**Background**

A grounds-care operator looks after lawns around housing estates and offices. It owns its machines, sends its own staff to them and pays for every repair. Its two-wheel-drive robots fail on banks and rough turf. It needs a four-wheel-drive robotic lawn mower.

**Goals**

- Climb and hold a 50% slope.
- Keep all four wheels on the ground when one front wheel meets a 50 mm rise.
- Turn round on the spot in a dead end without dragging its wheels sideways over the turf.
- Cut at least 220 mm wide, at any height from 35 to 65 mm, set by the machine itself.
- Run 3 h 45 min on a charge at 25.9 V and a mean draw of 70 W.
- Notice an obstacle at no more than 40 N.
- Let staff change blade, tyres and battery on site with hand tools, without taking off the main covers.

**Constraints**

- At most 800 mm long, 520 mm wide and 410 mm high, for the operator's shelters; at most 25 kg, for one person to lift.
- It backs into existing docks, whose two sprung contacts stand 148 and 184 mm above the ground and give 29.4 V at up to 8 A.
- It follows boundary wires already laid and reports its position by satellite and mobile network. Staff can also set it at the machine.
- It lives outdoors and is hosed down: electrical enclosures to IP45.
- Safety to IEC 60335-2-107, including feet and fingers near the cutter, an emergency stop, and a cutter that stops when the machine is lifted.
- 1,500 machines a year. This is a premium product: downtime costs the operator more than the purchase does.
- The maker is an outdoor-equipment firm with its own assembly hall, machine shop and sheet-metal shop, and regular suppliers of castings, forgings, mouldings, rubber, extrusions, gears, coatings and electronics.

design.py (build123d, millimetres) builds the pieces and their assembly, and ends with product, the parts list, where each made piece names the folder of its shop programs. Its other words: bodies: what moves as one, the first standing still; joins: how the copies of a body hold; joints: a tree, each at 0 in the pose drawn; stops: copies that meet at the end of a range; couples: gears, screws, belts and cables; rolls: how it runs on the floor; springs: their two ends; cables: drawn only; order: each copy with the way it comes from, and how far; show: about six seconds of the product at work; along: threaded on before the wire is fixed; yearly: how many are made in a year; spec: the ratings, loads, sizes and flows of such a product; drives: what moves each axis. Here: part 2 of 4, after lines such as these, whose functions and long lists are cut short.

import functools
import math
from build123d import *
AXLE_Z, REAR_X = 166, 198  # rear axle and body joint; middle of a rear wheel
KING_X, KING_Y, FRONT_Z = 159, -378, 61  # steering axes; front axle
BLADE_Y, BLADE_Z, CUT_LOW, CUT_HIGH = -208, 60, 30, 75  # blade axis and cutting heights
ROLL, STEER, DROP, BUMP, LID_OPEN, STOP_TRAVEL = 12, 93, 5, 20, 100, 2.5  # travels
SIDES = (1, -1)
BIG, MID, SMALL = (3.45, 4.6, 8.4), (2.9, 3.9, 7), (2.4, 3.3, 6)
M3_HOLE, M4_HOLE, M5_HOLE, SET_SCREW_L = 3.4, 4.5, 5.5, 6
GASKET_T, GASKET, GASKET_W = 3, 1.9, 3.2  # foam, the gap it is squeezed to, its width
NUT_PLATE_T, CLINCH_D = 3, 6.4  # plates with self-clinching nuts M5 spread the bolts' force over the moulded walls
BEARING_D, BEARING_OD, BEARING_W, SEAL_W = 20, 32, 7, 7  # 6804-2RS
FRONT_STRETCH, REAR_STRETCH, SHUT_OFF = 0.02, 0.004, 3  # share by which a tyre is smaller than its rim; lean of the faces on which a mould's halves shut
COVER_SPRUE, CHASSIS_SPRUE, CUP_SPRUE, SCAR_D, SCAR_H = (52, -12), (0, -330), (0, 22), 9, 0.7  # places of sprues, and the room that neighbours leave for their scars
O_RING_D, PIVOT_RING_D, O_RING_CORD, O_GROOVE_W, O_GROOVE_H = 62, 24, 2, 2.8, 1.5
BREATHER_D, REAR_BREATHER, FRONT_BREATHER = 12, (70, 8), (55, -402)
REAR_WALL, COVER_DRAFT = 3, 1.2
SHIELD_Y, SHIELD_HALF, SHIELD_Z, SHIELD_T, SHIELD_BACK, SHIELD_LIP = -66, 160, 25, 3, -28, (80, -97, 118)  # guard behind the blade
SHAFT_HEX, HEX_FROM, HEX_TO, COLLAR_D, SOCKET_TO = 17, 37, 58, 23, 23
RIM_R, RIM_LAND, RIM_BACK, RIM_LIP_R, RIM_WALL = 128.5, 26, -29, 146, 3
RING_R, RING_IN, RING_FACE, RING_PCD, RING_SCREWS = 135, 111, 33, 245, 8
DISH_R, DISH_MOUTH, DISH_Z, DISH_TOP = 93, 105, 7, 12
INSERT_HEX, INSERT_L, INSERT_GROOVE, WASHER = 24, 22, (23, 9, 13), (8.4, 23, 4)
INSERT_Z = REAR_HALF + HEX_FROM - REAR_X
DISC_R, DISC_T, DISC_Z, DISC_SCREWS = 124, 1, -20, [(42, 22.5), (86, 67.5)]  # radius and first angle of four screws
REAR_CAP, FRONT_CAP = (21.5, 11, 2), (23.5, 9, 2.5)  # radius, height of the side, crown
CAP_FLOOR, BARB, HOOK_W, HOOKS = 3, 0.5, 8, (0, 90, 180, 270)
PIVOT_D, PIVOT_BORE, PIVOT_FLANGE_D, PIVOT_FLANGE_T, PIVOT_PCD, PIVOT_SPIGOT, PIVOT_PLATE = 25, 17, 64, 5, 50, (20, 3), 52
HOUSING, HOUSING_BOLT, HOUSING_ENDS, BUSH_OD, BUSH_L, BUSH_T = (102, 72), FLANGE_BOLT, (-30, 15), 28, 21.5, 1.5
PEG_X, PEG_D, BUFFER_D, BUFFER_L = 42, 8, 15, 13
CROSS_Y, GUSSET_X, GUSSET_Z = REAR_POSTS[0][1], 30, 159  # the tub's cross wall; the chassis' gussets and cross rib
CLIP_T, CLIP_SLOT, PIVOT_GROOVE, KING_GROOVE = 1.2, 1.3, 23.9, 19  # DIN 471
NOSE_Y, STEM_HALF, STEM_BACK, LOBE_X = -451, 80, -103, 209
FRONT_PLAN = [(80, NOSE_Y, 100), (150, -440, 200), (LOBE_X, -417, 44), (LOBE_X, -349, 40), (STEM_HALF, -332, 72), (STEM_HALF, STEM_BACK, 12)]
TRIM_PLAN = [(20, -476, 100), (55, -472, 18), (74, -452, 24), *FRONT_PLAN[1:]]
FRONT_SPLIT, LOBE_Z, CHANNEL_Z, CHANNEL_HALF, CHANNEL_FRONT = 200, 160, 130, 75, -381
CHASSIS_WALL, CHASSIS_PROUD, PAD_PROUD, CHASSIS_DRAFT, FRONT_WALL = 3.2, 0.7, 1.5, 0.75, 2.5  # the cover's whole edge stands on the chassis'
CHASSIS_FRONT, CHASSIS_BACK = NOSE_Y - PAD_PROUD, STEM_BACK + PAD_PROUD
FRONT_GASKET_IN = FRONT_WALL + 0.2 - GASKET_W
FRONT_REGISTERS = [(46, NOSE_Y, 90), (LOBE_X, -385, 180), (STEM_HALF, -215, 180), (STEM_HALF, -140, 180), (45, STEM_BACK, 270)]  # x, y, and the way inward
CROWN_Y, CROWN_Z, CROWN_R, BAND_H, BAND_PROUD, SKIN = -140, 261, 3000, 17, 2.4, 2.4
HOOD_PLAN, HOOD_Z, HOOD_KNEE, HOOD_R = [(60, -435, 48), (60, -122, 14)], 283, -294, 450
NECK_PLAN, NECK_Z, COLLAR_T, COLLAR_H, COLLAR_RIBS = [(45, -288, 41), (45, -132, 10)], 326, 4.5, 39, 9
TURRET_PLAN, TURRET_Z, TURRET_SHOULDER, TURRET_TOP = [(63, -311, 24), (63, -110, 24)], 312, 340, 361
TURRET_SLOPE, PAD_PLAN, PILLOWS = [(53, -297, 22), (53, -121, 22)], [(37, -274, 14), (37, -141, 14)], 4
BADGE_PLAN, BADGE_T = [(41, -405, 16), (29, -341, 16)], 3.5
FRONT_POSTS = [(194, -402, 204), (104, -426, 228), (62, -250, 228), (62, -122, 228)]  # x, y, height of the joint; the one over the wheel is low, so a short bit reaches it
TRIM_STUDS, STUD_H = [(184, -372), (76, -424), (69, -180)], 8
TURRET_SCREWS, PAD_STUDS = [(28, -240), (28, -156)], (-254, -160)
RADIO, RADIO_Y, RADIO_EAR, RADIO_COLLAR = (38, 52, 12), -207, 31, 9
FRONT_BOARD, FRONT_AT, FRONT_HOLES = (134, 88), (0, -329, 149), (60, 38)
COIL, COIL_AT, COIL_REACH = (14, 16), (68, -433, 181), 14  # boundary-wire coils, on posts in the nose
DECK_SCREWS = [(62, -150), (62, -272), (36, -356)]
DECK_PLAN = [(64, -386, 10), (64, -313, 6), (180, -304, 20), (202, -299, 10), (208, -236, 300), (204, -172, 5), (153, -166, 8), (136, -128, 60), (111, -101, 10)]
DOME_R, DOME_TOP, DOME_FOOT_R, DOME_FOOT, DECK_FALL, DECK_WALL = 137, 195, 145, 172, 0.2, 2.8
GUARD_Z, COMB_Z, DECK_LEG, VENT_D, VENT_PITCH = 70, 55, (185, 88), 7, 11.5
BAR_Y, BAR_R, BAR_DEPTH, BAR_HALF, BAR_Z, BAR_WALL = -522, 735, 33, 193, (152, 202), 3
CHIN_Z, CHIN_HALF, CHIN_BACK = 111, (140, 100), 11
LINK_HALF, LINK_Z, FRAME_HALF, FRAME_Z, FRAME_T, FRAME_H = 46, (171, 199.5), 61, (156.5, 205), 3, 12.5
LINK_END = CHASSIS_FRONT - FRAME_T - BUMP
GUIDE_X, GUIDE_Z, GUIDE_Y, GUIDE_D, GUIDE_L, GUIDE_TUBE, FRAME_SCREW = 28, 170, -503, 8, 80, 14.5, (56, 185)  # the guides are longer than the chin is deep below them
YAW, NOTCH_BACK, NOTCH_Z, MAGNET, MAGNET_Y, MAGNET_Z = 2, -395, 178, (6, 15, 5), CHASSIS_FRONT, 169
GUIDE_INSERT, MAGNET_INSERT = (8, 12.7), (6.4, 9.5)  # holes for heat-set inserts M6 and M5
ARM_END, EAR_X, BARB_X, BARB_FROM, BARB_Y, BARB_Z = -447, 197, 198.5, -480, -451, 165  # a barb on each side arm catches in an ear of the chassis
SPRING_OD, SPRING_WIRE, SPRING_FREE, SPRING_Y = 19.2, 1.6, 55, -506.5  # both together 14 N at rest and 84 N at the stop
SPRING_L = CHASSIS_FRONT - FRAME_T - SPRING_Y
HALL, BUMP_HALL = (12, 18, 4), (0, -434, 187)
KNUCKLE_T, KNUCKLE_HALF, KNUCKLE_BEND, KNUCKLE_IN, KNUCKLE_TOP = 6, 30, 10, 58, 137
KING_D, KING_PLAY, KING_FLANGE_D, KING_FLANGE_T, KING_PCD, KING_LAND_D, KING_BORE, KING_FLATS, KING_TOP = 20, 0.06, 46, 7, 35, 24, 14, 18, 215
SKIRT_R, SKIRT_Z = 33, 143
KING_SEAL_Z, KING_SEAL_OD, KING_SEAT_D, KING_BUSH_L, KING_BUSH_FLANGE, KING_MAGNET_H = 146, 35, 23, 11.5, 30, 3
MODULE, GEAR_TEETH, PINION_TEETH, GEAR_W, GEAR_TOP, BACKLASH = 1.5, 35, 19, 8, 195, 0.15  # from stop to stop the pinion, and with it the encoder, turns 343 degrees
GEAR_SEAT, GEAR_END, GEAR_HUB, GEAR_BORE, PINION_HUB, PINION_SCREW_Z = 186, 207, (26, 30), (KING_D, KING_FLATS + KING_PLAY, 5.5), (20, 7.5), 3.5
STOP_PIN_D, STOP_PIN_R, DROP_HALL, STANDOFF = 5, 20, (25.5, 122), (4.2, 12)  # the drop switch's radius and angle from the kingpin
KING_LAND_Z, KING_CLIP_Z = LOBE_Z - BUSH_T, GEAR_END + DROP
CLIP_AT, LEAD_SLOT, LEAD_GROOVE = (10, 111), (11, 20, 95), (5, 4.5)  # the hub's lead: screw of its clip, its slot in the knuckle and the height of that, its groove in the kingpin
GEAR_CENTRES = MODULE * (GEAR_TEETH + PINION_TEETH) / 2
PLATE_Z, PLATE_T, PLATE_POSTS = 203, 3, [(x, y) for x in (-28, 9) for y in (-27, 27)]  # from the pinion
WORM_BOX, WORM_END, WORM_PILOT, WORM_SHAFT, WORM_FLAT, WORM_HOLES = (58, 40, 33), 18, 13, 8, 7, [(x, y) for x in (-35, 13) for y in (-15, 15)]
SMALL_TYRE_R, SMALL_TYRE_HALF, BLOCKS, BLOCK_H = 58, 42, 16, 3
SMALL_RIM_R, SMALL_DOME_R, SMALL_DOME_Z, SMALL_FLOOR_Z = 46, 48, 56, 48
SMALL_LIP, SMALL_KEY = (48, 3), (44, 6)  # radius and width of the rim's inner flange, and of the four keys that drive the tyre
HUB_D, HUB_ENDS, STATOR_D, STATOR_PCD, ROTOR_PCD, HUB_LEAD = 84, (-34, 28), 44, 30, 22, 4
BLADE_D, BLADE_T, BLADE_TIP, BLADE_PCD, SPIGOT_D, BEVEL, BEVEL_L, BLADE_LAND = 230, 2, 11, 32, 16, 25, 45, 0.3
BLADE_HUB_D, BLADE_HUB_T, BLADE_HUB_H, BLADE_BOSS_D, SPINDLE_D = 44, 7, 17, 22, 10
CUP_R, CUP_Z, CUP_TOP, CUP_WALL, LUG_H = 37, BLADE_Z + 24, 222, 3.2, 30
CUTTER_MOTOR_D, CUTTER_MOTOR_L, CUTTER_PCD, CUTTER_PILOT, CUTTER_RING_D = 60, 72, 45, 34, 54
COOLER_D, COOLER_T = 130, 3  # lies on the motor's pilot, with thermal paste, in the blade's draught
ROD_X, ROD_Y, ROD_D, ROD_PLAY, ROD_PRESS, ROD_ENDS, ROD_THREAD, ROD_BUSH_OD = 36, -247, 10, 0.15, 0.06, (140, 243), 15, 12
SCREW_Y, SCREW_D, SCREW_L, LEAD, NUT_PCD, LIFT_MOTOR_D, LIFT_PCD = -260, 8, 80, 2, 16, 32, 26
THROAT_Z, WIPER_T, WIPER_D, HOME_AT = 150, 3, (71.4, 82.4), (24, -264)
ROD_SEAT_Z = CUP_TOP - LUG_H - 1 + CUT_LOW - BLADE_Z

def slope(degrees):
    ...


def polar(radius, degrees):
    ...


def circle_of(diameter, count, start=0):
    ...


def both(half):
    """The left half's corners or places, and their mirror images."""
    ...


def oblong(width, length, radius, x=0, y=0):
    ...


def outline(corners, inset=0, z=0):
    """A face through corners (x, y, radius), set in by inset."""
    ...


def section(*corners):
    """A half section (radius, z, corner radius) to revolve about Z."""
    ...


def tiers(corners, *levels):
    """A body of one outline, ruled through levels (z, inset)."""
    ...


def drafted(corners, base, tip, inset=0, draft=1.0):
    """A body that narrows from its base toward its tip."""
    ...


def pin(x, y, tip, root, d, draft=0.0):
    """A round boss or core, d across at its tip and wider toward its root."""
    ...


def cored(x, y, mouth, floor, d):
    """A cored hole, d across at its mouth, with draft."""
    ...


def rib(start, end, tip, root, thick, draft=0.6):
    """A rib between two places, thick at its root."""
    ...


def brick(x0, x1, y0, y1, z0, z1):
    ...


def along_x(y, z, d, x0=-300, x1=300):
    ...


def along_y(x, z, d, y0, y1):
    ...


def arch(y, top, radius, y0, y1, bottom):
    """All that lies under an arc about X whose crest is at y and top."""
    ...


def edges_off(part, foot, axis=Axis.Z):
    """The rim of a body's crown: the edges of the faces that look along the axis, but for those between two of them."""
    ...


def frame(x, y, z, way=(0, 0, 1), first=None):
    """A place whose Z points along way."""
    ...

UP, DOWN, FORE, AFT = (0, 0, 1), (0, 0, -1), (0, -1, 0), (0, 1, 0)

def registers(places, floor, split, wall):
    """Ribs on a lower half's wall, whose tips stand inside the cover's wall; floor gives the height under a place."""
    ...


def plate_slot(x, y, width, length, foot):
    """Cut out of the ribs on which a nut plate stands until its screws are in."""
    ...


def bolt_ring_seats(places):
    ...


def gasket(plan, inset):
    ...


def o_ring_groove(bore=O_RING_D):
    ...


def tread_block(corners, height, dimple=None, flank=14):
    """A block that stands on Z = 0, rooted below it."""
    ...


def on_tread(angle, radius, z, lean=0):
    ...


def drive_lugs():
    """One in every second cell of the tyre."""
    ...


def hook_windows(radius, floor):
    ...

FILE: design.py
def disc_holes():
    return [p for r, a in DISC_SCREWS for p in circle_of(2 * r, 4, a)]


def rim_underside(lift=0):
    """The room under the dish, reaching lift into its wall."""
    t, cap = RIM_WALL - lift, REAR_CAP[0]
    return section((cap + 1.8, RIM_BACK - 5), (RIM_R + 0.7 - t, RIM_BACK - 5), (RIM_R - t, RIM_LAND - t), (DISH_MOUTH + t * 0.6, RIM_LAND - t), (DISH_R + t * 0.6, DISH_Z - t), (cap + 1.8, DISH_TOP - t))


@functools.cache
def make_rear_rim():
    t, cap, floor, seat = RIM_WALL, REAR_CAP[0] + 0.2, INSERT_Z + INSERT_L, RIM_R + (RIM_LAND - RIM_BACK) * slope(0.7)
    room = Solid.revolve(rim_underside(1), 360, Axis.Z)
    with BuildPart() as rim:
        revolve(section((0, INSERT_Z), (16.4, INSERT_Z), (16.8, floor - CAP_FLOOR), (cap + t, floor - CAP_FLOOR), (cap + t + 0.3, DISH_TOP - t, 1), (DISH_R + 1.8, DISH_Z - t, 9), (DISH_MOUTH + 1.8, RIM_LAND - t),
                        (RIM_R - t, RIM_LAND - t, 1), (seat - t, RIM_BACK - t), (RIM_LIP_R, RIM_BACK - t), (RIM_LIP_R - 0.1, RIM_BACK), (seat, RIM_BACK), (RIM_R, RIM_LAND), (DISH_MOUTH, RIM_LAND), (DISH_R, DISH_Z, 6),
                        (cap + 0.2, DISH_TOP), (cap, floor), (0, floor)), Axis.Z)
        add(drive_lugs())
        add([rib(polar(15, a), polar(RIM_R - 1, a), DISC_Z + 3.5, RIM_LAND, 2.4, 0.55) & (room + pin(0, 0, INSERT_Z - 1, floor - 1, 2 * cap + 5)) for a in [22.5 + 45 * k for k in range(8)]])
        add([pin(x, y, DISC_Z, DISH_TOP, MID[2], 0.6) & room for x, y in disc_holes()] + [pin(x, y, RIM_LAND - 14, RIM_LAND - 1, MID[2] + 0.6, 0.6) for x, y in circle_of(RING_PCD, RING_SCREWS)])
        add([cored(x, y, DISC_Z - 1, DISH_TOP - t - (DISH_TOP - DISH_Z) * (math.hypot(x, y) - cap) / (DISH_R - cap), MID[0]) for x, y in disc_holes()] + [cored(x, y, RIM_LAND + 1, RIM_LAND - 12, MID[0]) for x, y in circle_of(RING_PCD, RING_SCREWS)]
            + hook_windows(REAR_CAP[0], floor), mode=Mode.SUBTRACT)
        with Locations((0, 0, INSERT_Z)):
            add(hub_insert_blank(), mode=Mode.SUBTRACT)
    return rim.part


def hub_insert_blank():
    with BuildPart() as insert:
        with BuildSketch():
            RegularPolygon(INSERT_HEX / 2, 6, major_radius=False)
        extrude(amount=INSERT_L)
        add(ring(INSERT_GROOVE[0], 2 * INSERT_HEX, *INSERT_GROOVE[1:]), mode=Mode.SUBTRACT)  # keys it in the rim
    return insert.part


@functools.cache
def make_hub_insert():
    with BuildPart() as insert:
        add(hub_insert_blank())
        with BuildSketch():
            RegularPolygon(SHAFT_HEX / 2, 6, major_radius=False)
        extrude(amount=INSERT_L, mode=Mode.SUBTRACT)
    return insert.part


@functools.cache
def make_bead_ring():
    """Origin on the rim's land."""
    high, seats = RING_FACE - RIM_LAND, circle_of(RING_PCD, RING_SCREWS)
    with BuildPart() as ring:
        revolve(section((DISH_MOUTH, 0), (DISH_MOUTH + 3.3, 0), (RING_IN + 1, high - 2.5), (RING_R - 2.7, high - 2.5), (RING_R - 2.5, 0), (RING_R, 0), (RING_R - 0.3, high, 1.2), (RING_IN, high, 2)), Axis.Z)
        add([pin(x, y, 0, high - 1, 12, 2) for x, y in seats])
        add([pin(x, y, 2.5, high + 1, 7.4, 2) for x, y in seats] + [pin(x, y, -1, 3, MID[1]) for x, y in seats], mode=Mode.SUBTRACT)
    return ring.part


@functools.cache
def make_wheel_disc():
    with BuildPart() as disc:
        with BuildSketch():
            Circle(DISC_R)
            Circle(32, mode=Mode.SUBTRACT)
            with Locations(*disc_holes()):
                Circle(MID[1] / 2, mode=Mode.SUBTRACT)
        extrude(amount=DISC_T)
    return disc.part


def hook_width(radius, side):
    return drafted(oblong(12, HOOK_W, 0, radius), side, -CAP_FLOOR - 5, -0.1, SHUT_OFF)


def cap_hooks(radius, side):
    """Sprung hooks that catch under the rim's floor, and let go over a ramp of 45 degrees."""
    ledge, crest = -CAP_FLOOR - 0.1, radius + 0.2 + BARB
    hook = section((radius - 1.55, side - 2.8), (radius - 1.3, ledge - 3.5), (radius - 0.4, ledge - 3.5), (crest, ledge - BARB - 0.5), (crest, ledge - BARB), (radius, ledge + 0.2), (radius - 0.2, side - 2.8))
    return [Solid.revolve(hook, 360, Axis.Z) & Rot(0, 0, a) * hook_width(radius, side) for a in HOOKS]


def cap_slits(radius, side):
    return [Rot(0, 0, a) * drafted(oblong(8, HOOK_W + 2.6, 0, radius), -1, side - 3, 0, SHUT_OFF) for a in HOOKS]


def hub_cap(radius, side, crown):
    """Origin on the floor of the rim's recess."""
    with BuildPart() as cap:
        with BuildSketch(Plane.XZ):
            with BuildLine():
                Polyline((radius - 1.9, side - 1.9), (radius - 1.6, 0), (radius, 0), (radius - 0.2, side - 0.8), (radius - 1, side))
                TangentArc((0, side + crown), (radius - 1, side), tangent=(1, 0))
                Line((0, side + crown), (0, side + crown - 2))
                TangentArc((0, side + crown - 2), (radius - 1.9, side - 1.9), tangent=(1, 0))
            make_face()
        revolve(axis=Axis.Z)
        add(cap_slits(radius, side), mode=Mode.SUBTRACT)
        add(cap_hooks(radius, side))
    return cap.part


@functools.cache
def make_rear_hub_cap():
    return hub_cap(*REAR_CAP)


@functools.cache
def make_front_hub_cap():
    return hub_cap(*FRONT_CAP)


def tyre_keys(shrink=0):
    return [pin(x, y, SMALL_LIP[1] - SMALL_TYRE_HALF - 1, SMALL_TYRE_HALF, SMALL_KEY[1], 0.55) for x, y in circle_of(2 * SMALL_KEY[0] * (1 - shrink), 4)]


@functools.cache
def make_front_rim():
    cap, half, floor, (lip, lip_w) = FRONT_CAP[0] + 0.2, SMALL_TYRE_HALF, SMALL_FLOOR_Z, SMALL_LIP
    with BuildPart() as rim:
        revolve(section((0, floor - CAP_FLOOR), (cap + 2.6, floor - CAP_FLOOR), (cap + 2.8, SMALL_DOME_Z - 3, 1), (38, SMALL_DOME_Z - 5, 30), (HUB_D / 2 + 0.1, SMALL_DOME_Z - 7, 2), (HUB_D / 2 + 1, -half), (lip - 0.3, -half),
                        (lip, lip_w - half - 0.3), (SMALL_RIM_R - 0.8, lip_w - half), (SMALL_RIM_R, half), (SMALL_DOME_R, half), (SMALL_DOME_R - 0.2, SMALL_DOME_Z - 6.5, 2), (38, SMALL_DOME_Z - 2, 30), (cap + 0.2, SMALL_DOME_Z + 0.5), (cap, floor), (0, floor)), Axis.Z)
        add([key - pin(0, 0, -half, half + 1, HUB_D + 3) for key in tyre_keys()])
        add([pin(x, y, floor - 4, floor + 1, M4_HOLE) for x, y in circle_of(ROTOR_PCD, 3)] + hook_windows(FRONT_CAP[0], floor), mode=Mode.SUBTRACT)
    return rim.part


@functools.cache
def make_front_tyre():
    pitch, half, r, bore = 360 / BLOCKS, SMALL_TYRE_HALF, SMALL_TYRE_R, SMALL_RIM_R * (1 - FRONT_STRETCH) - 0.1
    lip, lip_w = SMALL_LIP
    flank = 27  # lets four mould segments draw
    wide, narrow, edge = tread_block(oblong(9, 8.5, 0), BLOCK_H, None, flank), tread_block(oblong(10, 7.5, 0), BLOCK_H, 1.6, flank), tread_block(oblong(6.5, 8, 0), BLOCK_H - 0.5, None, flank)
    rows = [(wide, 0.04, r, -7.8, -2), (wide, -0.04, r, 7.8, 2), *[(narrow, 0.5, r - 1.7, s * 22, s * 9) for s in SIDES], *[(edge, 0, r - 3.9, s * 36.3, s * 17) for s in SIDES]]
    with BuildPart() as tyre:
        revolve(section((bore - 0.8, lip_w - half), (lip, lip_w - half), (lip + 0.2, -half), (r - 5.6, -half, 4), (r + 2.8, 0, 140), (r - 5.6, half, 4), (bore, half)), Axis.Z)
        add(tyre_keys(FRONT_STRETCH), mode=Mode.SUBTRACT)
        add([on_tread((k + shift) * pitch, radius, z, lean) * block for block, shift, radius, z, lean in rows for k in range(BLOCKS)])
    return tyre.part


# ---------------------------------------------------------------- front body
def channel_plan():
    return both([(CHANNEL_HALF, CHANNEL_FRONT, 12), (CHANNEL_HALF, STEM_BACK, 12)])


def floor_under(y):
    return CHANNEL_Z if y > CHANNEL_FRONT + 10 else LOBE_Z


def guide_notch(wall=0):
    """Open below and to the front, so that the bumper's guides and magnet stay outside the sealed room; its roof bears the guide tubes."""
    return drafted(oblong(2 * GUIDE_X + GUIDE_TUBE + 3.5, 70, 3, 0, NOTCH_BACK - 35), LOBE_Z - 1, NOTCH_Z + wall, -wall, 0.6)


@functools.cache
def chassis_skin(wall):
    top = FRONT_SPLIT + bool(wall)
    inset = lambda z: wall - CHASSIS_PROUD + (FRONT_SPLIT - z) * slope(CHASSIS_DRAFT)
    with BuildPart() as skin:
        for plan, floor in ((both(FRONT_PLAN), LOBE_Z), (channel_plan(), CHANNEL_Z)):
            edge = 3 - wall * 0.55
            add(tiers(plan, (floor + wall, inset(floor + wall) + edge), (floor + wall + edge, inset(floor + wall + edge)), (top, inset(top))))
        add([pin(x, y, z - CHASSIS_WALL + wall, floor_under(y) - 1, 9.5 + 1.5 * wall, 0.6) for x, y, z in both(FRONT_POSTS)] + [guide_notch(wall)], mode=Mode.SUBTRACT)
    return skin.part


def pinion_place(s, z=0):
    """X points outward."""
    return Pos(s * (KING_X - GEAR_CENTRES), KING_Y, z) * Rot(0, 0, 90 - 90 * s)


def plate_posts():
    return [tuple((pinion_place(s) * Pos(x, y)).position)[:2] for s in SIDES for x, y in PLATE_POSTS]


def front_holes():
    return [(FRONT_AT[0] + x, FRONT_AT[1] + y) for x, y, _ in oblong(2 * FRONT_HOLES[0], 2 * FRONT_HOLES[1], 0)]


def chassis_front_holes():
    ends = (CHASSIS_FRONT - 1, CHASSIS_FRONT + 7)
    return [along_y(x, z, MID[1], *ends) for x, z in both([FRAME_SCREW])]


def chassis_back_holes():
    ends, bolts = (CHASSIS_BACK + 1, CHASSIS_BACK - 7), circle_of(PIVOT_PCD, 4, 45)
    return [along_y(0, AXLE_Z, PIVOT_SPIGOT[0] + 0.2, *ends), *[along_y(x, AXLE_Z + z, M5_HOLE, *ends) for x, z in bolts], *[frame(0, CHASSIS_BACK, AXLE_Z, FORE) * seat for seat in bolt_ring_seats(bolts)]]


def king_bore():
    """As moulded: the seal's seat, room for the lower bush's flange, and a core that leaves stock for the reamer."""
    seal, room, core, top = KING_SEAL_OD / 2, KING_BUSH_FLANGE / 2 + 0.5, KING_SEAT_D / 2 - 0.25, GEAR_SEAT - BUSH_T
    return section((0, KING_SEAL_Z - 1), (seal, KING_SEAL_Z - 1), (seal, KING_SEAL_Z + SEAL_W), (room + 0.2, KING_SEAL_Z + SEAL_W), (room, LOBE_Z), (core, LOBE_Z), (core - (top - LOBE_Z) * slope(0.55), top), (0, top))


def roll_stop(s):
    """A cored block on the chassis' back wall, which the body joint's buffer meets."""
    low, high, x = AXLE_Z + BUFFER_D / 2 + PEG_X * math.sin(math.radians(ROLL)), FRONT_SPLIT - 0.6, s * (PEG_X + 3)
    cells = [drafted(oblong(5.8, high - low - 6, 1, x + a * 4.3, -(low + high) / 2), 13, 0) for a in SIDES]
    return frame(0, CHASSIS_BACK, 0, AFT) * (drafted(oblong(20, high - low, 0, x, -(low + high) / 2), -1, 12, -0.1, 0.6) - cells)


def bumper_ear(s):
    """Beside a side arm of the bumper, with a notch from below for its barb."""
    notch = drafted(oblong(12, BUMP + 6, 0, s * EAR_X, BARB_Y - 0.5 + (BUMP + 6) / 2), LOBE_Z, BARB_Z + 3.8, -0.1)
    return rib((s * EAR_X, -412), (s * EAR_X, BARB_Y - 4.5), LOBE_Z + 2, FRONT_SPLIT, 4.4) - notch


def front_chassis_moulding():
    lobe, channel, t = LOBE_Z + CHASSIS_WALL, CHANNEL_Z + CHASSIS_WALL, CHASSIS_WALL
    ramp = Solid.extrude(Plane.YZ.offset(-50) * outline([(-190, GUSSET_Z), (-138, GUSSET_Z), (-112, FRONT_SPLIT), (-190, FRONT_SPLIT)]), (100, 0, 0))
    kings, rods, foot, socket = both([(KING_X, KING_Y)]), both([(ROD_X, ROD_Y)]), AXLE_Z - PIVOT_PLATE / 2, ROD_D - ROD_PLAY - ROD_PRESS
    with BuildPart() as chassis:
        add(chassis_skin(0))
        add([brick(-FRAME_HALF - 2, FRAME_HALF + 2, CHASSIS_FRONT, CHASSIS_FRONT + 2.5, LOBE_Z + 3, FRONT_SPLIT), brick(-58, 58, CHASSIS_BACK, CHASSIS_BACK - 2.5, CHANNEL_Z + 3, FRONT_SPLIT)])  # upright pads
        add([bumper_ear(s) for s in SIDES])
        add(chassis_skin(t), mode=Mode.SUBTRACT)
        add([roll_stop(s) for s in SIDES])
        add([Pos(x, y) * rib(polar(13.5, a), polar(56, a), GEAR_SEAT - 7, lobe - 1, 2.6) & chassis_skin(t - 1) for x, y in kings for a in (45, 135, 225, 315)])  # brace the kingpins' seats
        add([pin(x, y, z, FRONT_SPLIT - 5, 9.5 + 1.5 * t, 0.6) for x, y, z in both(FRONT_POSTS)])
        with Locations(*kings):
            add(Solid.revolve(section((0, KING_SEAL_Z), (19.8, KING_SEAL_Z), (20, LOBE_Z + 1), (15.4, LOBE_Z + 1), (15.1, GEAR_SEAT - BUSH_T), (0, GEAR_SEAT - BUSH_T)), 360, Axis.Z))
            add(Solid.revolve(section((SKIRT_R - 3.4, SKIRT_Z), (SKIRT_R - 1, SKIRT_Z, 1), (SKIRT_R - 0.4, LOBE_Z + 1), (SKIRT_R - 3.8, LOBE_Z + 1)), 360, Axis.Z))
        add([pin(0, BLADE_Y, THROAT_Z, channel - 1, 2 * CUP_R + 11.6, 3), pin(*BUMP_HALL, NOTCH_Z + 1, SMALL[2], 1), *[pin(*place, lobe - 1, SMALL[2], 1) for place in both([COIL_AT])]]
            + [pin(x, y, PLATE_Z, lobe - 1, BIG[2], 0.6) for x, y in plate_posts()] + [pin(x, y, FRONT_AT[2], channel - 1, SMALL[2], 1) for x, y in front_holes()]
            + [pin(x, y, CHANNEL_Z + 16.5, channel - 1, BIG[2], 1) for x, y in both(DECK_SCREWS)] + [pin(x, y, ROD_SEAT_Z, channel - 1, ROD_D + 5.5, 0.6) for x, y in rods])
        add([rib((-CHANNEL_HALF + 1, y), (CHANNEL_HALF - 1, y), z, channel - 1, 2.6) for y, z in ((DECK_SCREWS[0][1], GUSSET_Z - 0.5), (-312, channel + 9))]
            + [rib((s * GUSSET_X, STEM_BACK), (s * GUSSET_X, -178), FRONT_SPLIT - 2, channel - 1, 3, 0.55) - ramp for s in SIDES] + [rib((-124, -417), (124, -417), lobe + 9, lobe - 1, 2.2)])
        add([rib((x, y), end, ROD_SEAT_Z - 3, channel - 1, 2.6) for x, y in rods for end in ((x, y - 24), (math.copysign(FRONT_POSTS[2][0] - 3, x), y))])  # gussets of the rods' sockets
        add([rib((x, STEM_BACK - 1), (x, STEM_BACK - 11), foot + 4, channel - 1, 2.2) - plate_slot(0, STEM_BACK, PIVOT_PLATE, 2 * (t + NUT_PLATE_T + 0.6), foot) for x in (-14, 14)])
        add(registers(FRONT_REGISTERS, lambda x, y: channel if y == STEM_BACK else lobe, FRONT_SPLIT, FRONT_WALL))
        add([pin(x, y, z - t, floor_under(y) - 1, 9.5, 0.6) for x, y, z in both(FRONT_POSTS)] + [pin(0, BLADE_Y, THROAT_Z + 1, CHANNEL_Z - 1, 2 * CUP_R + 3.6, 1), pin(0, BLADE_Y, CHANNEL_Z + WIPER_T, CHANNEL_Z - 1, 2 * CUP_R + 8)]
            + [pin(x, y, ROD_ENDS[0] - 4, CHANNEL_Z - 1, 10.5, 1) for x, y in rods] + [pin(x, y, *bore) for x, y in rods for bore in ((ROD_ENDS[0], ROD_SEAT_Z, socket), (ROD_SEAT_Z - 1, ROD_SEAT_Z + 1, socket, 25))]
            + [Pos(x, y) * Solid.revolve(king_bore(), 360, Axis.Z) for x, y in kings] + [guide_notch()], mode=Mode.SUBTRACT)
        add([frame(0, CHASSIS_BACK, AXLE_Z, FORE) * Solid.revolve(o_ring_groove(PIVOT_RING_D), 360, Axis.Z), pin(*FRONT_BREATHER, LOBE_Z - 1, lobe + 1, BREATHER_D + 0.2)], mode=Mode.SUBTRACT)
        add([pin(x, y, z + 1, z - 5, BIG[1]) for x, y, z in both(FRONT_POSTS)] + [pin(x, y, ROD_ENDS[0] - 5, ROD_ENDS[0] + 1, M5_HOLE) for x, y in rods]
            + [cored(x, y, PLATE_Z + 1, PLATE_Z - 16, BIG[0]) for x, y in plate_posts()] + [pin(x, y, PLATE_Z - 18.5, LOBE_Z - 1, 4, 0.6) for x, y in plate_posts()]
            + [cored(x, y, FRONT_AT[2] + 1, channel, SMALL[0]) for x, y in front_holes()] + [cored(x, y, CHANNEL_Z - 1, CHANNEL_Z + 14, BIG[0]) for x, y in both(DECK_SCREWS)]
            + [cored(x, y, z + 1, floor, SMALL[0]) for (x, y, z), floor in ((BUMP_HALL, NOTCH_Z + 2.7), *[(place, lobe) for place in both([COIL_AT])])] + chassis_front_holes() + chassis_back_holes(), mode=Mode.SUBTRACT)
    return chassis.part


def make_front_chassis():
    with BuildPart() as chassis:
        add(front_chassis_moulding())
        add([pin(s * KING_X, KING_Y, LOBE_Z - 1, GEAR_SEAT, KING_SEAT_D) for s in SIDES], mode=Mode.SUBTRACT)  # reamed, for the bushes
    return chassis.part


def make_front_gasket():
    return gasket(FRONT_PLAN, FRONT_GASKET_IN)


def under_crown(depth):
    """All that lies so far under the front body's top."""
    return arch(CROWN_Y, CROWN_Z - depth, CROWN_R - depth, -490, -90, FRONT_SPLIT - 20)


def crown_z(y, depth=0):
    return CROWN_Z - CROWN_R + math.sqrt((CROWN_R - depth) ** 2 - (y - CROWN_Y) ** 2)


def under_hood(depth):
    """Level under the turret, falling in an arc toward the nose."""
    with BuildPart() as room:
        with BuildSketch(Plane.YZ):
            with BuildLine():
                Polyline((HOOD_KNEE, HOOD_Z - depth), (-100, HOOD_Z - depth), (-100, FRONT_SPLIT), (-450, FRONT_SPLIT), low := (-450, HOOD_Z - HOOD_R + math.sqrt((HOOD_R - depth) ** 2 - (450 + HOOD_KNEE) ** 2)))
                TangentArc((HOOD_KNEE, HOOD_Z - depth), low, tangent=(-1, 0))
            make_face()
        extrude(amount=100, both=True)
    return room.part


def hood_sides(inset):
    return drafted(both(HOOD_PLAN), 232, HOOD_Z + 4, inset - 1.5, 6)


def stud_z(y):
    return round(crown_z(y, SKIN) - STUD_H)


@functools.cache
def front_cover_skin(wall):
    foot = FRONT_SPLIT + GASKET - bool(wall)
    with BuildPart() as hood:
        add(hood_sides(wall))
        add(under_hood(wall), mode=Mode.INTERSECT)
        fillet(edges_off(hood.part, 240), 7 - wall)
    with BuildPart() as skin:
        add(drafted(both(FRONT_PLAN), foot, CROWN_Z + 5, wall, COVER_DRAFT))
        add(under_crown(SKIN + 0.1 + wall), mode=Mode.INTERSECT)
        fillet(edges_off(skin.part, foot), 3.2 - wall)
        add([hood.part, drafted(both(NECK_PLAN), HOOD_Z - 8, NECK_Z - wall, wall - 0.2)])
        add([pin(x, y, stud_z(y) - wall, CROWN_Z, SMALL[2] + 1 + 1.7 * wall, 2) for x, y in both(TRIM_STUDS)], mode=Mode.SUBTRACT)
    return skin.part


def make_front_cover():
    t, ears = FRONT_WALL, [RADIO_Y - RADIO_EAR, RADIO_Y + RADIO_EAR]
    with BuildPart() as cover:
        add(front_cover_skin(0))
        add(front_cover_skin(t), mode=Mode.SUBTRACT)
        add([pin(x, y, z, CROWN_Z, BIG[2], 0.6) & under_crown(SKIN + 1.5) for x, y, z in both(FRONT_POSTS)] + [pin(0, y, NECK_Z - 10, NECK_Z - 1, SMALL[2], 1) for y in ears]
            + [pin(0, RADIO_Y, NECK_Z - RADIO_COLLAR, NECK_Z - 1, KING_BORE + 4.4, 1)])
        add([core for x, y, z in both(FRONT_POSTS[:1]) for core in (cored(x, y, z - 1, z + 15, BIG[0]), pin(x, y, z + 15 + t, CROWN_Z, 4, 0.6))], mode=Mode.SUBTRACT)  # the long bosses are cored from both ends
        add([cored(x, y, z - 1, crown_z(y, SKIN + t), BIG[0]) for x, y, z in both(FRONT_POSTS[1:])] + [pin(x, y, stud_z(y) - 4, stud_z(y) + 1, SMALL[1]) for x, y in both(TRIM_STUDS)]
            + [pin(x, y, NECK_Z - 4, NECK_Z + 1, BIG[1]) for x, y in both(TURRET_SCREWS)] + [pin(0, y, NECK_Z + 1, NECK_Z - 8.5, SMALL[0]) for y in ears]
            + [pin(0, RADIO_Y, NECK_Z + 1, NECK_Z - RADIO_COLLAR - 1, KING_BORE - 0.1, 0.55)], mode=Mode.SUBTRACT)
    return cover.part


@functools.cache
def top_trim_skin(wall):
    with BuildPart() as skin:
        add(drafted(both(TRIM_PLAN), 215, CROWN_Z + 5, wall - BAND_PROUD - 0.1, COVER_DRAFT))
        add(under_crown(wall), mode=Mode.INTERSECT)
        fillet(edges_off(skin.part, 216), 5 - wall)
    return skin.part


def make_top_trim():
    seam = drafted(both(TRIM_PLAN), 270, 230, 5, 0) - drafted(both(TRIM_PLAN), 270, 230, 6.2, 0)
    notches = [brick(s * (LOBE_X - 8.5), s * (LOBE_X - 5.6), -389, -380, 230, 270) for s in SIDES]
    with BuildPart() as trim:
        add(top_trim_skin(0))
        add(drafted(oblong(64, 14, 6, 0, TRIM_PLAN[0][1] + 2), 225, 250) & under_crown(2) - under_crown(6))  # lip on the nose
        add([top_trim_skin(SKIN), under_crown(BAND_H)], mode=Mode.SUBTRACT)
        add([pin(x, y, stud_z(y), CROWN_Z, SMALL[2], 1) & under_crown(1) for x, y in both(TRIM_STUDS)])
        add([hood_sides(-0.6)] + [pin(x, y, stud_z(y) - 1, stud_z(y) + STUD_H - 0.5, SMALL[0]) for x, y in both(TRIM_STUDS)], mode=Mode.SUBTRACT)
        add(seam.fuse(*notches) - under_crown(0.7), mode=Mode.SUBTRACT)
    return trim.part


def make_badge():
    with BuildPart() as badge:
        add(drafted(both(BADGE_PLAN), 262, 295, -0.5, 2))
        add(under_hood(-BADGE_T), mode=Mode.INTERSECT)
        fillet(edges_off(badge.part, 263), 1.5)
        add(under_hood(-0.1), mode=Mode.SUBTRACT)
        add(drafted(both(BADGE_PLAN), 262, 295, 4, 0) - under_hood(0.7 - BADGE_T), mode=Mode.SUBTRACT)
    return badge.part

def make_turret_collar():
    """Origin on the hood's level top."""
    pitch = COLLAR_H / COLLAR_RIBS
    ribs = [(k * pitch + z, -COLLAR_T + inset) for k in range(COLLAR_RIBS) for z, inset in ((0, 2), (pitch * 0.3, 0), (pitch * 0.7, 0))]
    with BuildPart() as collar:
        add(tiers(both(NECK_PLAN), *ribs, (COLLAR_H, 2 - COLLAR_T)))
        add(drafted(both(NECK_PLAN), -8, COLLAR_H + 1, 0), mode=Mode.SUBTRACT)  # stretched 0.2 over the neck
    return collar.part


@functools.cache
def turret_skin(wall):
    with BuildPart() as skin:
        add(drafted(both(TURRET_PLAN), TURRET_Z - bool(wall), TURRET_SHOULDER - wall, wall, 2))
        fillet(skin.edges().group_by(Axis.Z)[-1], 5 - wall)
        add(Solid.make_loft([outline(both(TURRET_SLOPE), wall, TURRET_SHOULDER - wall).outer_wire(), outline(both(PAD_PLAN), wall * 0.5 - 3, TURRET_TOP - wall).outer_wire()], ruled=True))
    return skin.part


def turret_grooves():
    """Shallow flutes that fan out down the cap's slope."""
    (foot, front, _), (_, back, _) = TURRET_SLOPE
    lines = [((x * 0.8, end + way * 19), (x, end + way * 2)) for end, way in ((front, 1), (back, -1)) for x in range(-33, 34, 11)]
    lines += [((s * (foot - 12), y), (s * (foot - 1.5), y - 1)) for s in SIDES for y in range(-260, -144, 11)]
    lines += [((s * (foot - 17), end + way * 24), (s * (foot - 6), end + way * 11)) for s in SIDES for end, way in ((front, 1), (back, -1))]
    return [rib(a, b, TURRET_SHOULDER + 1, TURRET_TOP, 1.8, 0) for a, b in lines]


def make_turret_cap():
    t = FRONT_WALL
    with BuildPart() as cap:
        add(turret_skin(0))
        add(turret_skin(t), mode=Mode.SUBTRACT)
        add([pin(x, y, NECK_Z, TURRET_TOP - 1.5, BIG[2], 0.6) for x, y in both(TURRET_SCREWS)])
        add([cored(x, y, NECK_Z - 1, TURRET_TOP - t, BIG[0]) for x, y in both(TURRET_SCREWS)] + [pin(0, y, TURRET_TOP - 4, TURRET_TOP + 1, 5) for y in PAD_STUDS], mode=Mode.SUBTRACT)
        add(Compound(turret_grooves()) - Pos(0, 0, -1.1) * turret_skin(0), mode=Mode.SUBTRACT)
    return cap.part


def make_turret_pad():
    """Origin on the cap's top: four pillows, and two studs that locate it."""
    (_, front, _), (_, back, _) = PAD_PLAN
    step = (back - front) / PILLOWS
    with BuildPart() as pad:
        with BuildSketch(Plane.YZ):
            with BuildLine():
                for k in range(PILLOWS):
                    ThreePointArc((front + k * step, 1.8), (front + (k + 0.5) * step, 3.2), (front + (k + 1) * step, 1.8))
                Polyline((back, 1.8), (back, 0), (front, 0), (front, 1.8))
            make_face()
        extrude(amount=50, both=True)
        add(tiers(both(PAD_PLAN), (0, 0.1), (1.4, 0.2), (3.4, 2.5)), mode=Mode.INTERSECT)
        add([pin(0, y, -FRONT_WALL, 1, 4.6) for y in PAD_STUDS])
        add(pin(0, RADIO_Y, SCAR_H, -1, SCAR_D, 5), mode=Mode.SUBTRACT)
    return pad.part


def deck_z(x, y):
    return DOME_FOOT - (math.hypot(x, y - BLADE_Y) - DOME_FOOT_R) * DECK_FALL


@functools.cache
def deck_skin(wall):
    foot = COMB_Z - bool(wall)
    trough = both([*FRONT_PLAN[:-1], (STEM_HALF, -60, 0)])
    with BuildPart() as skin:
        with Locations((0, BLADE_Y)):
            add(Solid.revolve(section((0, foot), (250, foot), (250, DOME_FOOT - (250 - DOME_FOOT_R) * DECK_FALL - wall), (DOME_FOOT_R - wall * 0.8, DOME_FOOT - wall * 0.85, 2 + wall),
                                      (DOME_R - wall * 0.8, DOME_TOP - wall, 4 - wall), (70, DOME_TOP + 5 - wall), (0, DOME_TOP + 5 - wall)), 360, Axis.Z))
        add(drafted(both(DECK_PLAN), foot, 205, wall - 1, 0.7), mode=Mode.INTERSECT)
        add(drafted(trough, 205, CHANNEL_Z - wall, -CHASSIS_PROUD - 0.6 - wall, CHASSIS_DRAFT), mode=Mode.SUBTRACT)
    return skin.part


def comb_gap(width, top, length, foot=COMB_Z):
    """An arched gap that runs along Y."""
    mouth = width / 2 + (top - foot + 2) * slope(SHUT_OFF)
    return Solid.extrude(Plane.XZ.offset(-length / 2) * outline([(-mouth, foot - 2), (mouth, foot - 2), (width / 2, top, width * 0.45), (-width / 2, top, width * 0.45)]), (0, -length, 0))


@functools.cache
def deck_gaps():
    """What is open from below: the guards' lower edges, their combs, and the back."""
    (leg, step), high, lean = DECK_LEG, 150, slope(SHUT_OFF)
    back = both([(leg, COMB_Z - 2), (leg - (step - COMB_Z + 2) * lean, step), (SHIELD_HALF, step), (SHIELD_HALF - (high - step) * lean, high), (84 + (high - CHANNEL_Z + 10) * lean, high), (84, CHANNEL_Z - 10)])
    corner, inner = [(-330, GUARD_Z), (-291, GUARD_Z), (-292.2, 90), (-330, 90)], 82  # the raised edge starts in the comb's first gap
    gaps = [Solid.extrude(Plane.XZ.offset(80) * outline(back), (0, -101, 0))]
    for s in SIDES:
        gaps += [brick(s * inner, s * 220, -330, -160, COMB_Z - 2, GUARD_Z), Solid.extrude(Plane.YZ.offset(s * inner) * outline(corner), (s * 150, 0, 0)), brick(s * inner, s * 186, -330, -293, 90, 96)]
        gaps += [Pos(s * 205, y) * Rot(0, 0, 90) * comb_gap(width, 104, 20) for y, width in ((-261, 27), (-225, 23), (-193, 19))]
        gaps += [Pos(s * x, -306) * comb_gap(9, 114, 26) for x in range(82, 191, 18)]
    gaps += [Pos(x, -386) * comb_gap(11, 104, 24) for x in range(-44, 45, 22)]
    return gaps


def deck_vents():
    """Round vents in the dome and the guards, and slots round the dome's side."""
    row, vents = VENT_PITCH * math.sqrt(3) / 2, []
    for j in range(5):
        for k in range(-10, 11):
            x, y = 90 + j * row, (k + j % 2 / 2) * VENT_PITCH
            if math.hypot(x, y) < DOME_R - 7 and y + BLADE_Y > -282 - (x - 90):
                vents += [pin(s * x, y + BLADE_Y, DOME_TOP - 6, DOME_TOP + 6, VENT_D, 1) for s in SIDES]
    for j in range(5):
        for k in range(10):
            x, y = 195 - j * row * 0.9, -290 + (k + j % 2 / 2) * VENT_PITCH
            if y < -184 - j * 17:
                d = VENT_D - 3 * max(y + 250, 0) / 64
                vents += [pin(s * x, y, deck_z(x, y) - 5, deck_z(x, y) + 2, round(d, 1), 1) for s in SIDES]
    slot = drafted(oblong(10, 7.5, 2, DOME_FOOT_R - 6), DOME_TOP + 3, DOME_FOOT + 1, 0, 1)
    return vents + [Pos(0, BLADE_Y) * Rot(0, 0, 90 - 90 * s + s * 6 * k) * slot for s in SIDES for k in range(-6, 9)]


def make_deck():
    with BuildPart() as deck:
        add(deck_skin(0))
        add(deck_skin(DECK_WALL), mode=Mode.SUBTRACT)
        add(deck_gaps(), mode=Mode.SUBTRACT)
        holes = [(0, BLADE_Y, 2 * CUP_R + 3.6), (*CHASSIS_SPRUE, SCAR_D), *[(x, y, BIG[1]) for x, y in both(DECK_SCREWS)], *[(x, y, 12) for x, y, _ in both(FRONT_POSTS[2:])]]
        add([pin(x, y, CHANNEL_Z - 4, CHANNEL_Z + 1, d) for x, y, d in holes] + deck_vents(), mode=Mode.SUBTRACT)
    return deck.part


def behind_arc(depth):
    """All that lies so far behind the bumper's curved face."""
    return Pos(0, BAR_Y + BAR_R) * pin(0, 0, 90, 220, 2 * (BAR_R - depth))


def forward(corners, base, tip, inset=0, draft=1.0):
    """A drafted body along Y; corners are (x, z, radius)."""
    return frame(0, 0, 0, FORE) * drafted(corners, -base, -tip, inset, draft)


@functools.cache
def bumper_skin(wall):
    (low, high), (wide, narrow) = BAR_Z, CHIN_HALF
    chin_face = both([(narrow + 4, CHIN_Z, 14), (narrow + 22, low - 10, 25), (wide + 6, low - 1, 0), (wide + 6, low + 8, 0)])
    with BuildPart() as bar:
        add(forward(oblong(2 * BAR_HALF, high - low, 7, 0, (low + high) / 2), -440, BAR_Y - 5, wall - 0.8))
        add(behind_arc(wall), mode=Mode.INTERSECT)
        fillet(edges_off(bar.part, 450, Axis((0, 0, 0), FORE)), 5.5 - wall)
    with BuildPart() as chin:
        add(forward(chin_face, -440, BAR_Y, wall - 0.8))
        add(behind_arc(CHIN_BACK + wall), mode=Mode.INTERSECT)
        if wall:
            add(forward(oblong(400, 60, 0, 0, low + 30), BAR_Y, -430, wall - BAR_WALL, 0.6), mode=Mode.SUBTRACT)
    return bar.part, chin.part


def at_barb(s, plan):
    """A plan (x, y) of the left side, cut to the height of a side arm's barb."""
    return Solid.extrude(outline([(s * x, y) for x, y in plan[::s]], 0, BARB_Z - 5), (0, 0, 10)) & forward(oblong(420, 8.6, 0, 0, BARB_Z), BARB_FROM, ARM_END, 0, SHUT_OFF)


def link_plan(longer=0):
    """The link's section; the room in it is longer downward, which leaves it open below."""
    return both([(LINK_HALF, LINK_Z[0] - longer, 0), (LINK_HALF, LINK_Z[1], 3)])


def make_bumper():
    inside, middle = behind_arc(2.5), sum(BAR_Z) / 2
    with BuildPart() as bumper:
        add(bumper_skin(0))
        add([*bumper_skin(BAR_WALL), behind_arc(BAR_DEPTH)], mode=Mode.SUBTRACT)
        add(forward(link_plan(), BAR_Y, LINK_END, -0.6, 0.7) & inside)
        add(forward(link_plan(6), LINK_END + 1, BAR_Y, 2.2, 0.6) & behind_arc(BAR_WALL), mode=Mode.SUBTRACT)
        add([forward(oblong(3.8, 40, 1, s * (BAR_HALF - 2.1), middle), -498, ARM_END, 0, 0.6) & behind_arc(BAR_WALL - 0.3) for s in SIDES])  # side arms
        add([at_barb(s, [(BAR_HALF - 2, BARB_FROM), (BAR_HALF + 0.45, BARB_FROM), (BAR_HALF + 0.8, BARB_Y), (BARB_X, BARB_Y), (BARB_X - 0.2, ARM_END), (BAR_HALF - 2, ARM_END)]) for s in SIDES])
        add([forward(oblong(2.2, 46, 0, s * x, middle), BAR_Y, -455, 0, 0.55) & inside - behind_arc(BAR_DEPTH - 3) for s in SIDES for x in (85, 135)])
        for x, z, end, (d, seat) in (*[(s * GUIDE_X, GUIDE_Z, GUIDE_Y, GUIDE_INSERT) for s in SIDES], (0, MAGNET_Z, MAGNET_Y, MAGNET_INSERT)):  # bosses for the inserts; the springs stand on their cross ribs
            add([frame(x, 0, z, FORE) * pin(0, 0, -end, -BAR_Y, d + 5, 0.6) & inside, *[forward(plan, BAR_Y, SPRING_Y, 0, 0.55) & inside for plan in (oblong(2.4, 46, 0, x, middle), oblong(SPRING_OD + 3, 2.4, 0, x, z))]])
            add([along_y(x, z, d, end + 1, end - seat), frame(x, 0, z, FORE) * cored(0, 0, -end, -BAR_Y - 4, d - 0.3)], mode=Mode.SUBTRACT)
    return bumper.part


def guide_bore(x, end):
    """From its waist the bore flares sideways, so that a blow on a corner swings the bumper about the far barb."""
    r = GUIDE_D / 2 + 0.1
    ovals = [Wire([Edge.make_ellipse(r + 0.05 + run * slope(YAW), r + run * slope(0.55), Plane((x, 0, z)))]) for z, run in ((0, 0), (end, abs(end)))]
    return Solid.make_loft(ovals, ruled=True)


def make_bumper_frame():
    """Origin on the chassis' front wall between the guides; Z points forward."""
    plan, screws = oblong(2 * FRAME_HALF, FRAME_Z[1] - FRAME_Z[0], 4, 0, sum(FRAME_Z) / 2 - GUIDE_Z), [(x, z - GUIDE_Z) for x, z in both([FRAME_SCREW])]
    back, front, tongue = CHASSIS_FRONT - GUIDE_Y - GUIDE_L, CHASSIS_FRONT - GUIDE_Y - BUMP - 0.5, FRAME_T + BUMP + 2.5
    with BuildPart() as mount:
        add(drafted(plan, 0, FRAME_H))
        fillet(mount.edges().group_by(Axis.Z)[-1], 1)
        add(drafted(plan, FRAME_H + 1, FRAME_T, 2.6), mode=Mode.SUBTRACT)
        add(Pos(0, -GUIDE_Z) * (drafted(link_plan(), 1, tongue, 3.5, 0.6) - drafted(link_plan(12), tongue, 1, 5.7, 0.6)))  # a tongue that slides in the link and closes the gap
        add([pin(s * GUIDE_X, 0, end, 1, GUIDE_TUBE, 0.55) for s in SIDES for end in (back, front)] + [pin(x, y, FRAME_H - 0.5, 1, MID[2], 1) for x, y in screws])
        add([rib((s * GUIDE_X, 0), (s * GUIDE_X, FRAME_Z[0] - GUIDE_Z + 1), back + 10, 1, 2.4) for s in SIDES])  # fins that brace the tubes
        add([guide_bore(s * GUIDE_X, end) for s in SIDES for end in (back - 1, front + 1)] + [cored(x, y, -1, FRAME_H - 2.5, MID[0]) for x, y in screws]
            + [pin(0, MAGNET_Z - GUIDE_Z, 0, FRAME_T, MAGNET[1] + 3, 1)], mode=Mode.SUBTRACT)
    return mount.part


@functools.cache
def make_bumper_spring():
    with BuildPart() as spring:
        with BuildSketch():
            Circle(SPRING_OD / 2)
            Circle(SPRING_OD / 2 - SPRING_WIRE, mode=Mode.SUBTRACT)
        extrude(amount=SPRING_L)
    return spring.part


# ---------------------------------------------------------------- steering
def make_knuckle():
    """Origin on the steering axis, on the arm's top; the wheel's outer face looks to +X."""
    t, half, drop, out = KNUCKLE_T, KNUCKLE_HALF, KNUCKLE_TOP - FRONT_Z, -KNUCKLE_IN - KNUCKLE_T
    with BuildPart() as knuckle:
        extrude(section((out, -drop), (out + t, -drop), (out + t, -t, KNUCKLE_BEND), (0, -t), (0, 0), (out, 0, KNUCKLE_BEND + t)), half, both=True)
        add([pin(0, 0, -t, 0, 2 * half), along_x(0, -drop, 2 * half, out, out + t)])
        with BuildSketch(Plane.YZ.offset(out)):
            with Locations((0, LEAD_SLOT[2] - KNUCKLE_TOP)):
                SlotOverall(LEAD_SLOT[1], LEAD_SLOT[0], rotation=90)
        extrude(amount=t, mode=Mode.SUBTRACT)
        add([pin(x, y, -t, 0, M4_HOLE) for x, y in circle_of(KING_PCD, 4, 45)]
            + [along_x(y, z - drop, M5_HOLE, out, out + t) for y, z in circle_of(STATOR_PCD, 4, 45)] + [along_x(CLIP_AT[0], CLIP_AT[1] - KNUCKLE_TOP, M4_HOLE, out, out + t)], mode=Mode.SUBTRACT)
    return knuckle.part


@functools.cache
def make_kingpin():
    """Origin on the knuckle. Under the mower's weight its land bears on the lower bush; lifted, it drops until its circlip meets the gear."""
    r, bore, (land, top, clip) = (KING_D - KING_PLAY) / 2, KING_BORE / 2, (z - KNUCKLE_TOP for z in (KING_LAND_Z, KING_TOP, KING_CLIP_Z))
    with BuildPart() as kingpin:
        revolve(section((bore + 1, 0), (KING_FLANGE_D / 2, 0), (KING_FLANGE_D / 2, KING_FLANGE_T), (KING_LAND_D / 2, KING_FLANGE_T), (KING_LAND_D / 2, land - 0.5), (KING_LAND_D / 2 - 0.5, land), (r, land), (r, clip), (KING_GROOVE / 2, clip),
                        (KING_GROOVE / 2, clip + CLIP_SLOT), (r, clip + CLIP_SLOT), (r, top - 0.5), (r - 0.5, top), (bore + 1, top), (bore, top - 1), (bore, 1)), Axis.Z)  # groove to DIN 471
        add([brick(-r, r, s * KING_FLATS / 2, s * r * 2, GEAR_SEAT - 0.5 - KNUCKLE_TOP, top) for s in SIDES], mode=Mode.SUBTRACT)
        add(brick(-KING_FLANGE_D, 0, -LEAD_GROOVE[0] / 2, LEAD_GROOVE[0] / 2, 0, LEAD_GROOVE[1]), mode=Mode.SUBTRACT)
        with PolarLocations(KING_PCD / 2, 4, 45):
            Hole(2)
    return kingpin.part


def gear_outline(teeth, z):
    """Involute teeth of 20 degrees, each thinned for backlash; a tooth points along X."""
    pitch = MODULE * teeth / 2
    base, tip, root = pitch * math.cos(math.radians(20)), pitch + MODULE, pitch - 1.25 * MODULE
    involute = lambda r: math.tan(a := math.acos(min(base / r, 1))) - a
    half = lambda r: math.degrees(math.pi / 2 / teeth - BACKLASH / 2 / pitch + involute(pitch) - involute(r))
    start, edges = max(base, root + 0.3), []
    for k in range(teeth):
        at = lambda r, way, k=k: (*polar(r, k * 360 / teeth + way * half(r)), z)
        edges += [Edge.make_line(at(root, -1), at(start, -1)), Edge.make_three_point_arc(at(start, -1), at(pitch, -1), at(tip, -1)), Edge.make_line(at(tip, -1), at(tip, 1)),
                  Edge.make_three_point_arc(at(tip, 1), at(pitch, 1), at(start, 1)), Edge.make_line(at(start, 1), at(root, 1)), Edge.make_line(at(root, 1), at(root, -1, k + 1))]
    return Face(Wire(edges))


@functools.cache
def make_steering_gear():
    """Origin on its top face. Its journal runs in the motor plate, which so sets the gears' centres; the kingpin slides in its bore."""
    (journal, shoulder), low, step, high = (d / 2 for d in GEAR_HUB), GEAR_SEAT - GEAR_TOP, PLATE_Z - 0.3 - GEAR_TOP, GEAR_END - GEAR_TOP
    with BuildPart() as gear:
        extrude(gear_outline(GEAR_TEETH, 0), GEAR_W, dir=DOWN)
        revolve(section((0, low), (shoulder - 1, low), (shoulder - 1, -1), (shoulder, -1), (shoulder, step), (journal, step), (journal, high - 0.5), (journal - 0.5, high), (0, high)), Axis.Z)
        with BuildSketch(Plane.XY.offset(low)):
            RectangleRounded(*GEAR_BORE)
        extrude(amount=high - low, mode=Mode.SUBTRACT)
        with Locations((STOP_PIN_R, 0)):
            Hole(STOP_PIN_D / 2)
    return gear.part


@functools.cache
def make_steering_pinion():
    """Origin between its teeth and its hub, whose set screw bears on the flat of the motor's shaft."""
    with BuildPart() as pinion:
        extrude(gear_outline(PINION_TEETH, 0), GEAR_W, dir=DOWN)
        add(pin(0, 0, PINION_HUB[1], 0, PINION_HUB[0]))
        Hole(WORM_SHAFT / 2 + 0.01)
        add(along_x(0, PINION_SCREW_Z, 5, 0, PINION_HUB[0]), mode=Mode.SUBTRACT)
    return pinion.part


@functools.cache
def make_motor_plate():
    """Origin on the pinion's axis. It holds the motor's pilot and the gear's journal, and its two shoulders stop the gear's pin."""
    king, shoulder, nose = GEAR_CENTRES, GEAR_CENTRES + polar(STOP_PIN_R, STEER)[0] - STOP_PIN_D / 2, STOP_PIN_R - STOP_PIN_D / 2 - 0.5
    half = [(-43, 35, 6), (17, 35, 10), (shoulder, 27, 2)]
    with BuildPart() as plate:
        with BuildSketch():
            add(outline([*[(x, -y, r) for x, y, r in half], *reversed(half)]))
            with Locations((king, 0)):
                Circle(nose)
                Circle(GEAR_HUB[0] / 2 + 0.125, mode=Mode.SUBTRACT)
            Circle(WORM_PILOT / 2 + 0.075, mode=Mode.SUBTRACT)
            for places, d in ((WORM_HOLES, M4_HOLE), (PLATE_POSTS, 5), ([(king + x, s * y) for x, y in [polar(*DROP_HALL)] for s in SIDES], STANDOFF[0])):
                with Locations(*places):
                    Circle(d / 2, mode=Mode.SUBTRACT)
        extrude(amount=PLATE_T)
    return plate.part


# ---------------------------------------------------------------- cutter
def cup_r(z):
    return CUP_R - (CUP_TOP - z) * slope(0.55)


def make_motor_cup():
    """Origin on the floor under the blade's axis, with the cutter as drawn."""
    t, rods, screw, home = CUP_WALL, [(s * ROD_X, ROD_Y - BLADE_Y) for s in SIDES], SCREW_Y - BLADE_Y, (HOME_AT[0], HOME_AT[1] - BLADE_Y + 5)
    with BuildPart() as cup:
        add(pin(0, 0, CUP_Z, CUP_TOP, 2 * cup_r(CUP_Z), 0.55))
        fillet(cup.edges().group_by(Axis.Z)[0], 3)
        add(drafted(both([(20, screw - 14, 10), (ROD_X + 11, rods[0][1] - 10, 10), (ROD_X + 11, rods[0][1] + 10, 10), (30, 8, 0)]), CUP_TOP, CUP_TOP - t, 0, 2))
        add([pin(x, y, CUP_TOP - LUG_H, CUP_TOP - 1, 17, 0.6) for x, y in rods] + [pin(*home, CUP_TOP - 5, CUP_TOP - 1, 10, 2)])
        add([pin(s * 21, rods[0][1] + 2, ROD_ENDS[1] - CUT_HIGH + BLADE_Z, CUP_TOP - 1, 4, 2) for s in SIDES])  # upper stops
        add([rib((x * 0.6, y * 0.6), (x * 0.87, y * 0.87), CUP_TOP - LUG_H + 2, CUP_TOP - 1, 2.6) for x, y in rods]
            + [rib((s * 13, -30), (s * 13, screw - 11), CUP_TOP - 14, CUP_TOP - 1, 2.2) for s in SIDES])
        add(pin(0, 0, CUP_Z + t, CUP_TOP + 1, 2 * (cup_r(CUP_Z) - t), 0.55), mode=Mode.SUBTRACT)
        add([pin(x, y, z, z + way * 10, ROD_BUSH_OD + 0.1) for x, y in rods for z, way in ((CUP_TOP + 1, -1), (CUP_TOP - LUG_H - 1, 1))], mode=Mode.SUBTRACT)
        add(frame(0, 0, CUP_Z + t, DOWN) * Solid.revolve(o_ring_groove(CUTTER_RING_D), 360, Axis.Z), mode=Mode.SUBTRACT)
        add([pin(x, y, CUP_TOP - LUG_H, CUP_TOP, ROD_D + 0.6, 0.6) for x, y in rods] + [pin(0, 0, CUP_Z - 1, CUP_Z + 5, CUTTER_PILOT + 0.1), pin(0, screw, CUP_TOP + 1, CUP_TOP - 5, SCREW_D + 2.4), pin(*home, CUP_TOP + 1, CUP_TOP - 3, 6.1)]
            + [pin(x, y, CUP_Z - 1, CUP_Z + 5, M4_HOLE) for x, y in circle_of(CUTTER_PCD, 6)] + [pin(x, y + screw, CUP_TOP + 1, CUP_TOP - 5, M3_HOLE) for x, y in circle_of(NUT_PCD, 2)], mode=Mode.SUBTRACT)
    return cup.part


def make_cooling_disc():
    """It clears the heads of the three screws that hold the motor in the cup."""
    with BuildPart() as disc:
        with BuildSketch():
            Circle(COOLER_D / 2)
            for places, d in (([(0, 0)], 14), (circle_of(CUTTER_PCD, 3), 9), (circle_of(CUTTER_PCD, 3, 60), M4_HOLE), ([CUP_SPRUE], 6)):
                with Locations(*places):
                    Circle(d / 2, mode=Mode.SUBTRACT)
        extrude(amount=COOLER_T)
    return disc.part


def make_cup_wiper():
    with BuildPart() as wiper:
        with BuildSketch():
            Circle(WIPER_D[1] / 2)
            Circle(WIPER_D[0] / 2, mode=Mode.SUBTRACT)
        extrude(amount=WIPER_T)
    return wiper.part


@functools.cache
def make_guide_rod():
    r, length, deep = (ROD_D - ROD_PLAY) / 2, ROD_ENDS[1] - ROD_ENDS[0], ROD_THREAD
    end = [(0, deep + 3 + 2.1 / slope(70)), (2.1, deep + 3), (2.1, deep), (2.5, deep), (2.5, 0), (r - 0.5, 0), (r, 0.5)]
    with BuildPart() as rod:
        revolve(section(*end, *[(x, length - z) for x, z in reversed(end)]), Axis.Z)
    return rod.part


def make_lift_bridge():
    """Origin on the lead screw's axis."""
    rod, home = ROD_Y - SCREW_Y, (HOME_AT[0], HOME_AT[1] - SCREW_Y)
    with BuildPart() as bridge:
        extrude(outline(both([(30, -19, 10), (ROD_X + 10, rod - 8, 10), (ROD_X + 10, rod + 10, 8)])), PLATE_T, dir=UP)
        for (x, y), d in [((0, 0), 16.2), (home, M3_HOLE), *[((s * ROD_X, rod), M5_HOLE) for s in SIDES], *[(p, M3_HOLE) for p in circle_of(LIFT_PCD, 2, 90)]]:
            with Locations((x, y)):
                Hole(d / 2)
    return bridge.part


def make_blade_hub():
    """Origin on the blade's top face."""
    r, boss, bore = BLADE_HUB_D / 2, BLADE_BOSS_D / 2, SPINDLE_D / 2 + 0.01
    with BuildPart() as hub:
        revolve(section((bore, -BLADE_T), (SPIGOT_D / 2 - 0.5, -BLADE_T), (SPIGOT_D / 2, 0.5 - BLADE_T), (SPIGOT_D / 2, 0), (r, 0), (r, BLADE_HUB_T), (boss, BLADE_HUB_T), (boss, BLADE_HUB_H - 0.5), (boss - 0.5, BLADE_HUB_H), (bore, BLADE_HUB_H)), Axis.Z)
        with PolarLocations(BLADE_PCD / 2, 4, 45):
            Hole(2.5)
        add(along_x(0, BLADE_HUB_H - 5, 5, 0, 12), mode=Mode.SUBTRACT)
    return hub.part


BLADE_TIP_X, BLADE_ROOT = math.sqrt((BLADE_D / 2) ** 2 - BLADE_TIP**2), 26


def blade_outline():
    arm = [(BLADE_TIP_X, -BLADE_TIP, 0), (BLADE_TIP_X, BLADE_TIP, 0), (BLADE_ROOT, BLADE_ROOT, 20)]
    return outline([(*tuple(Vector(x, y).rotate(Axis.Z, a))[:2], r) for a in (0, 90, 180, 270) for x, y, r in arm])


def blade_edges():
    """The eight cutting edges, each with the steel on its left."""
    root, tip = Vector(BLADE_ROOT, BLADE_ROOT), Vector(BLADE_TIP_X, BLADE_TIP)
    way = (root - tip).normalized()
    a, b = tip - way * 5, tip + way * BEVEL_L
    return [(p.rotate(Axis.Z, turn), q.rotate(Axis.Z, turn)) for turn in (0, 90, 180, 270) for p, q in ((a, b), (Vector(b.X, -b.Y), Vector(a.X, -a.Y)))]
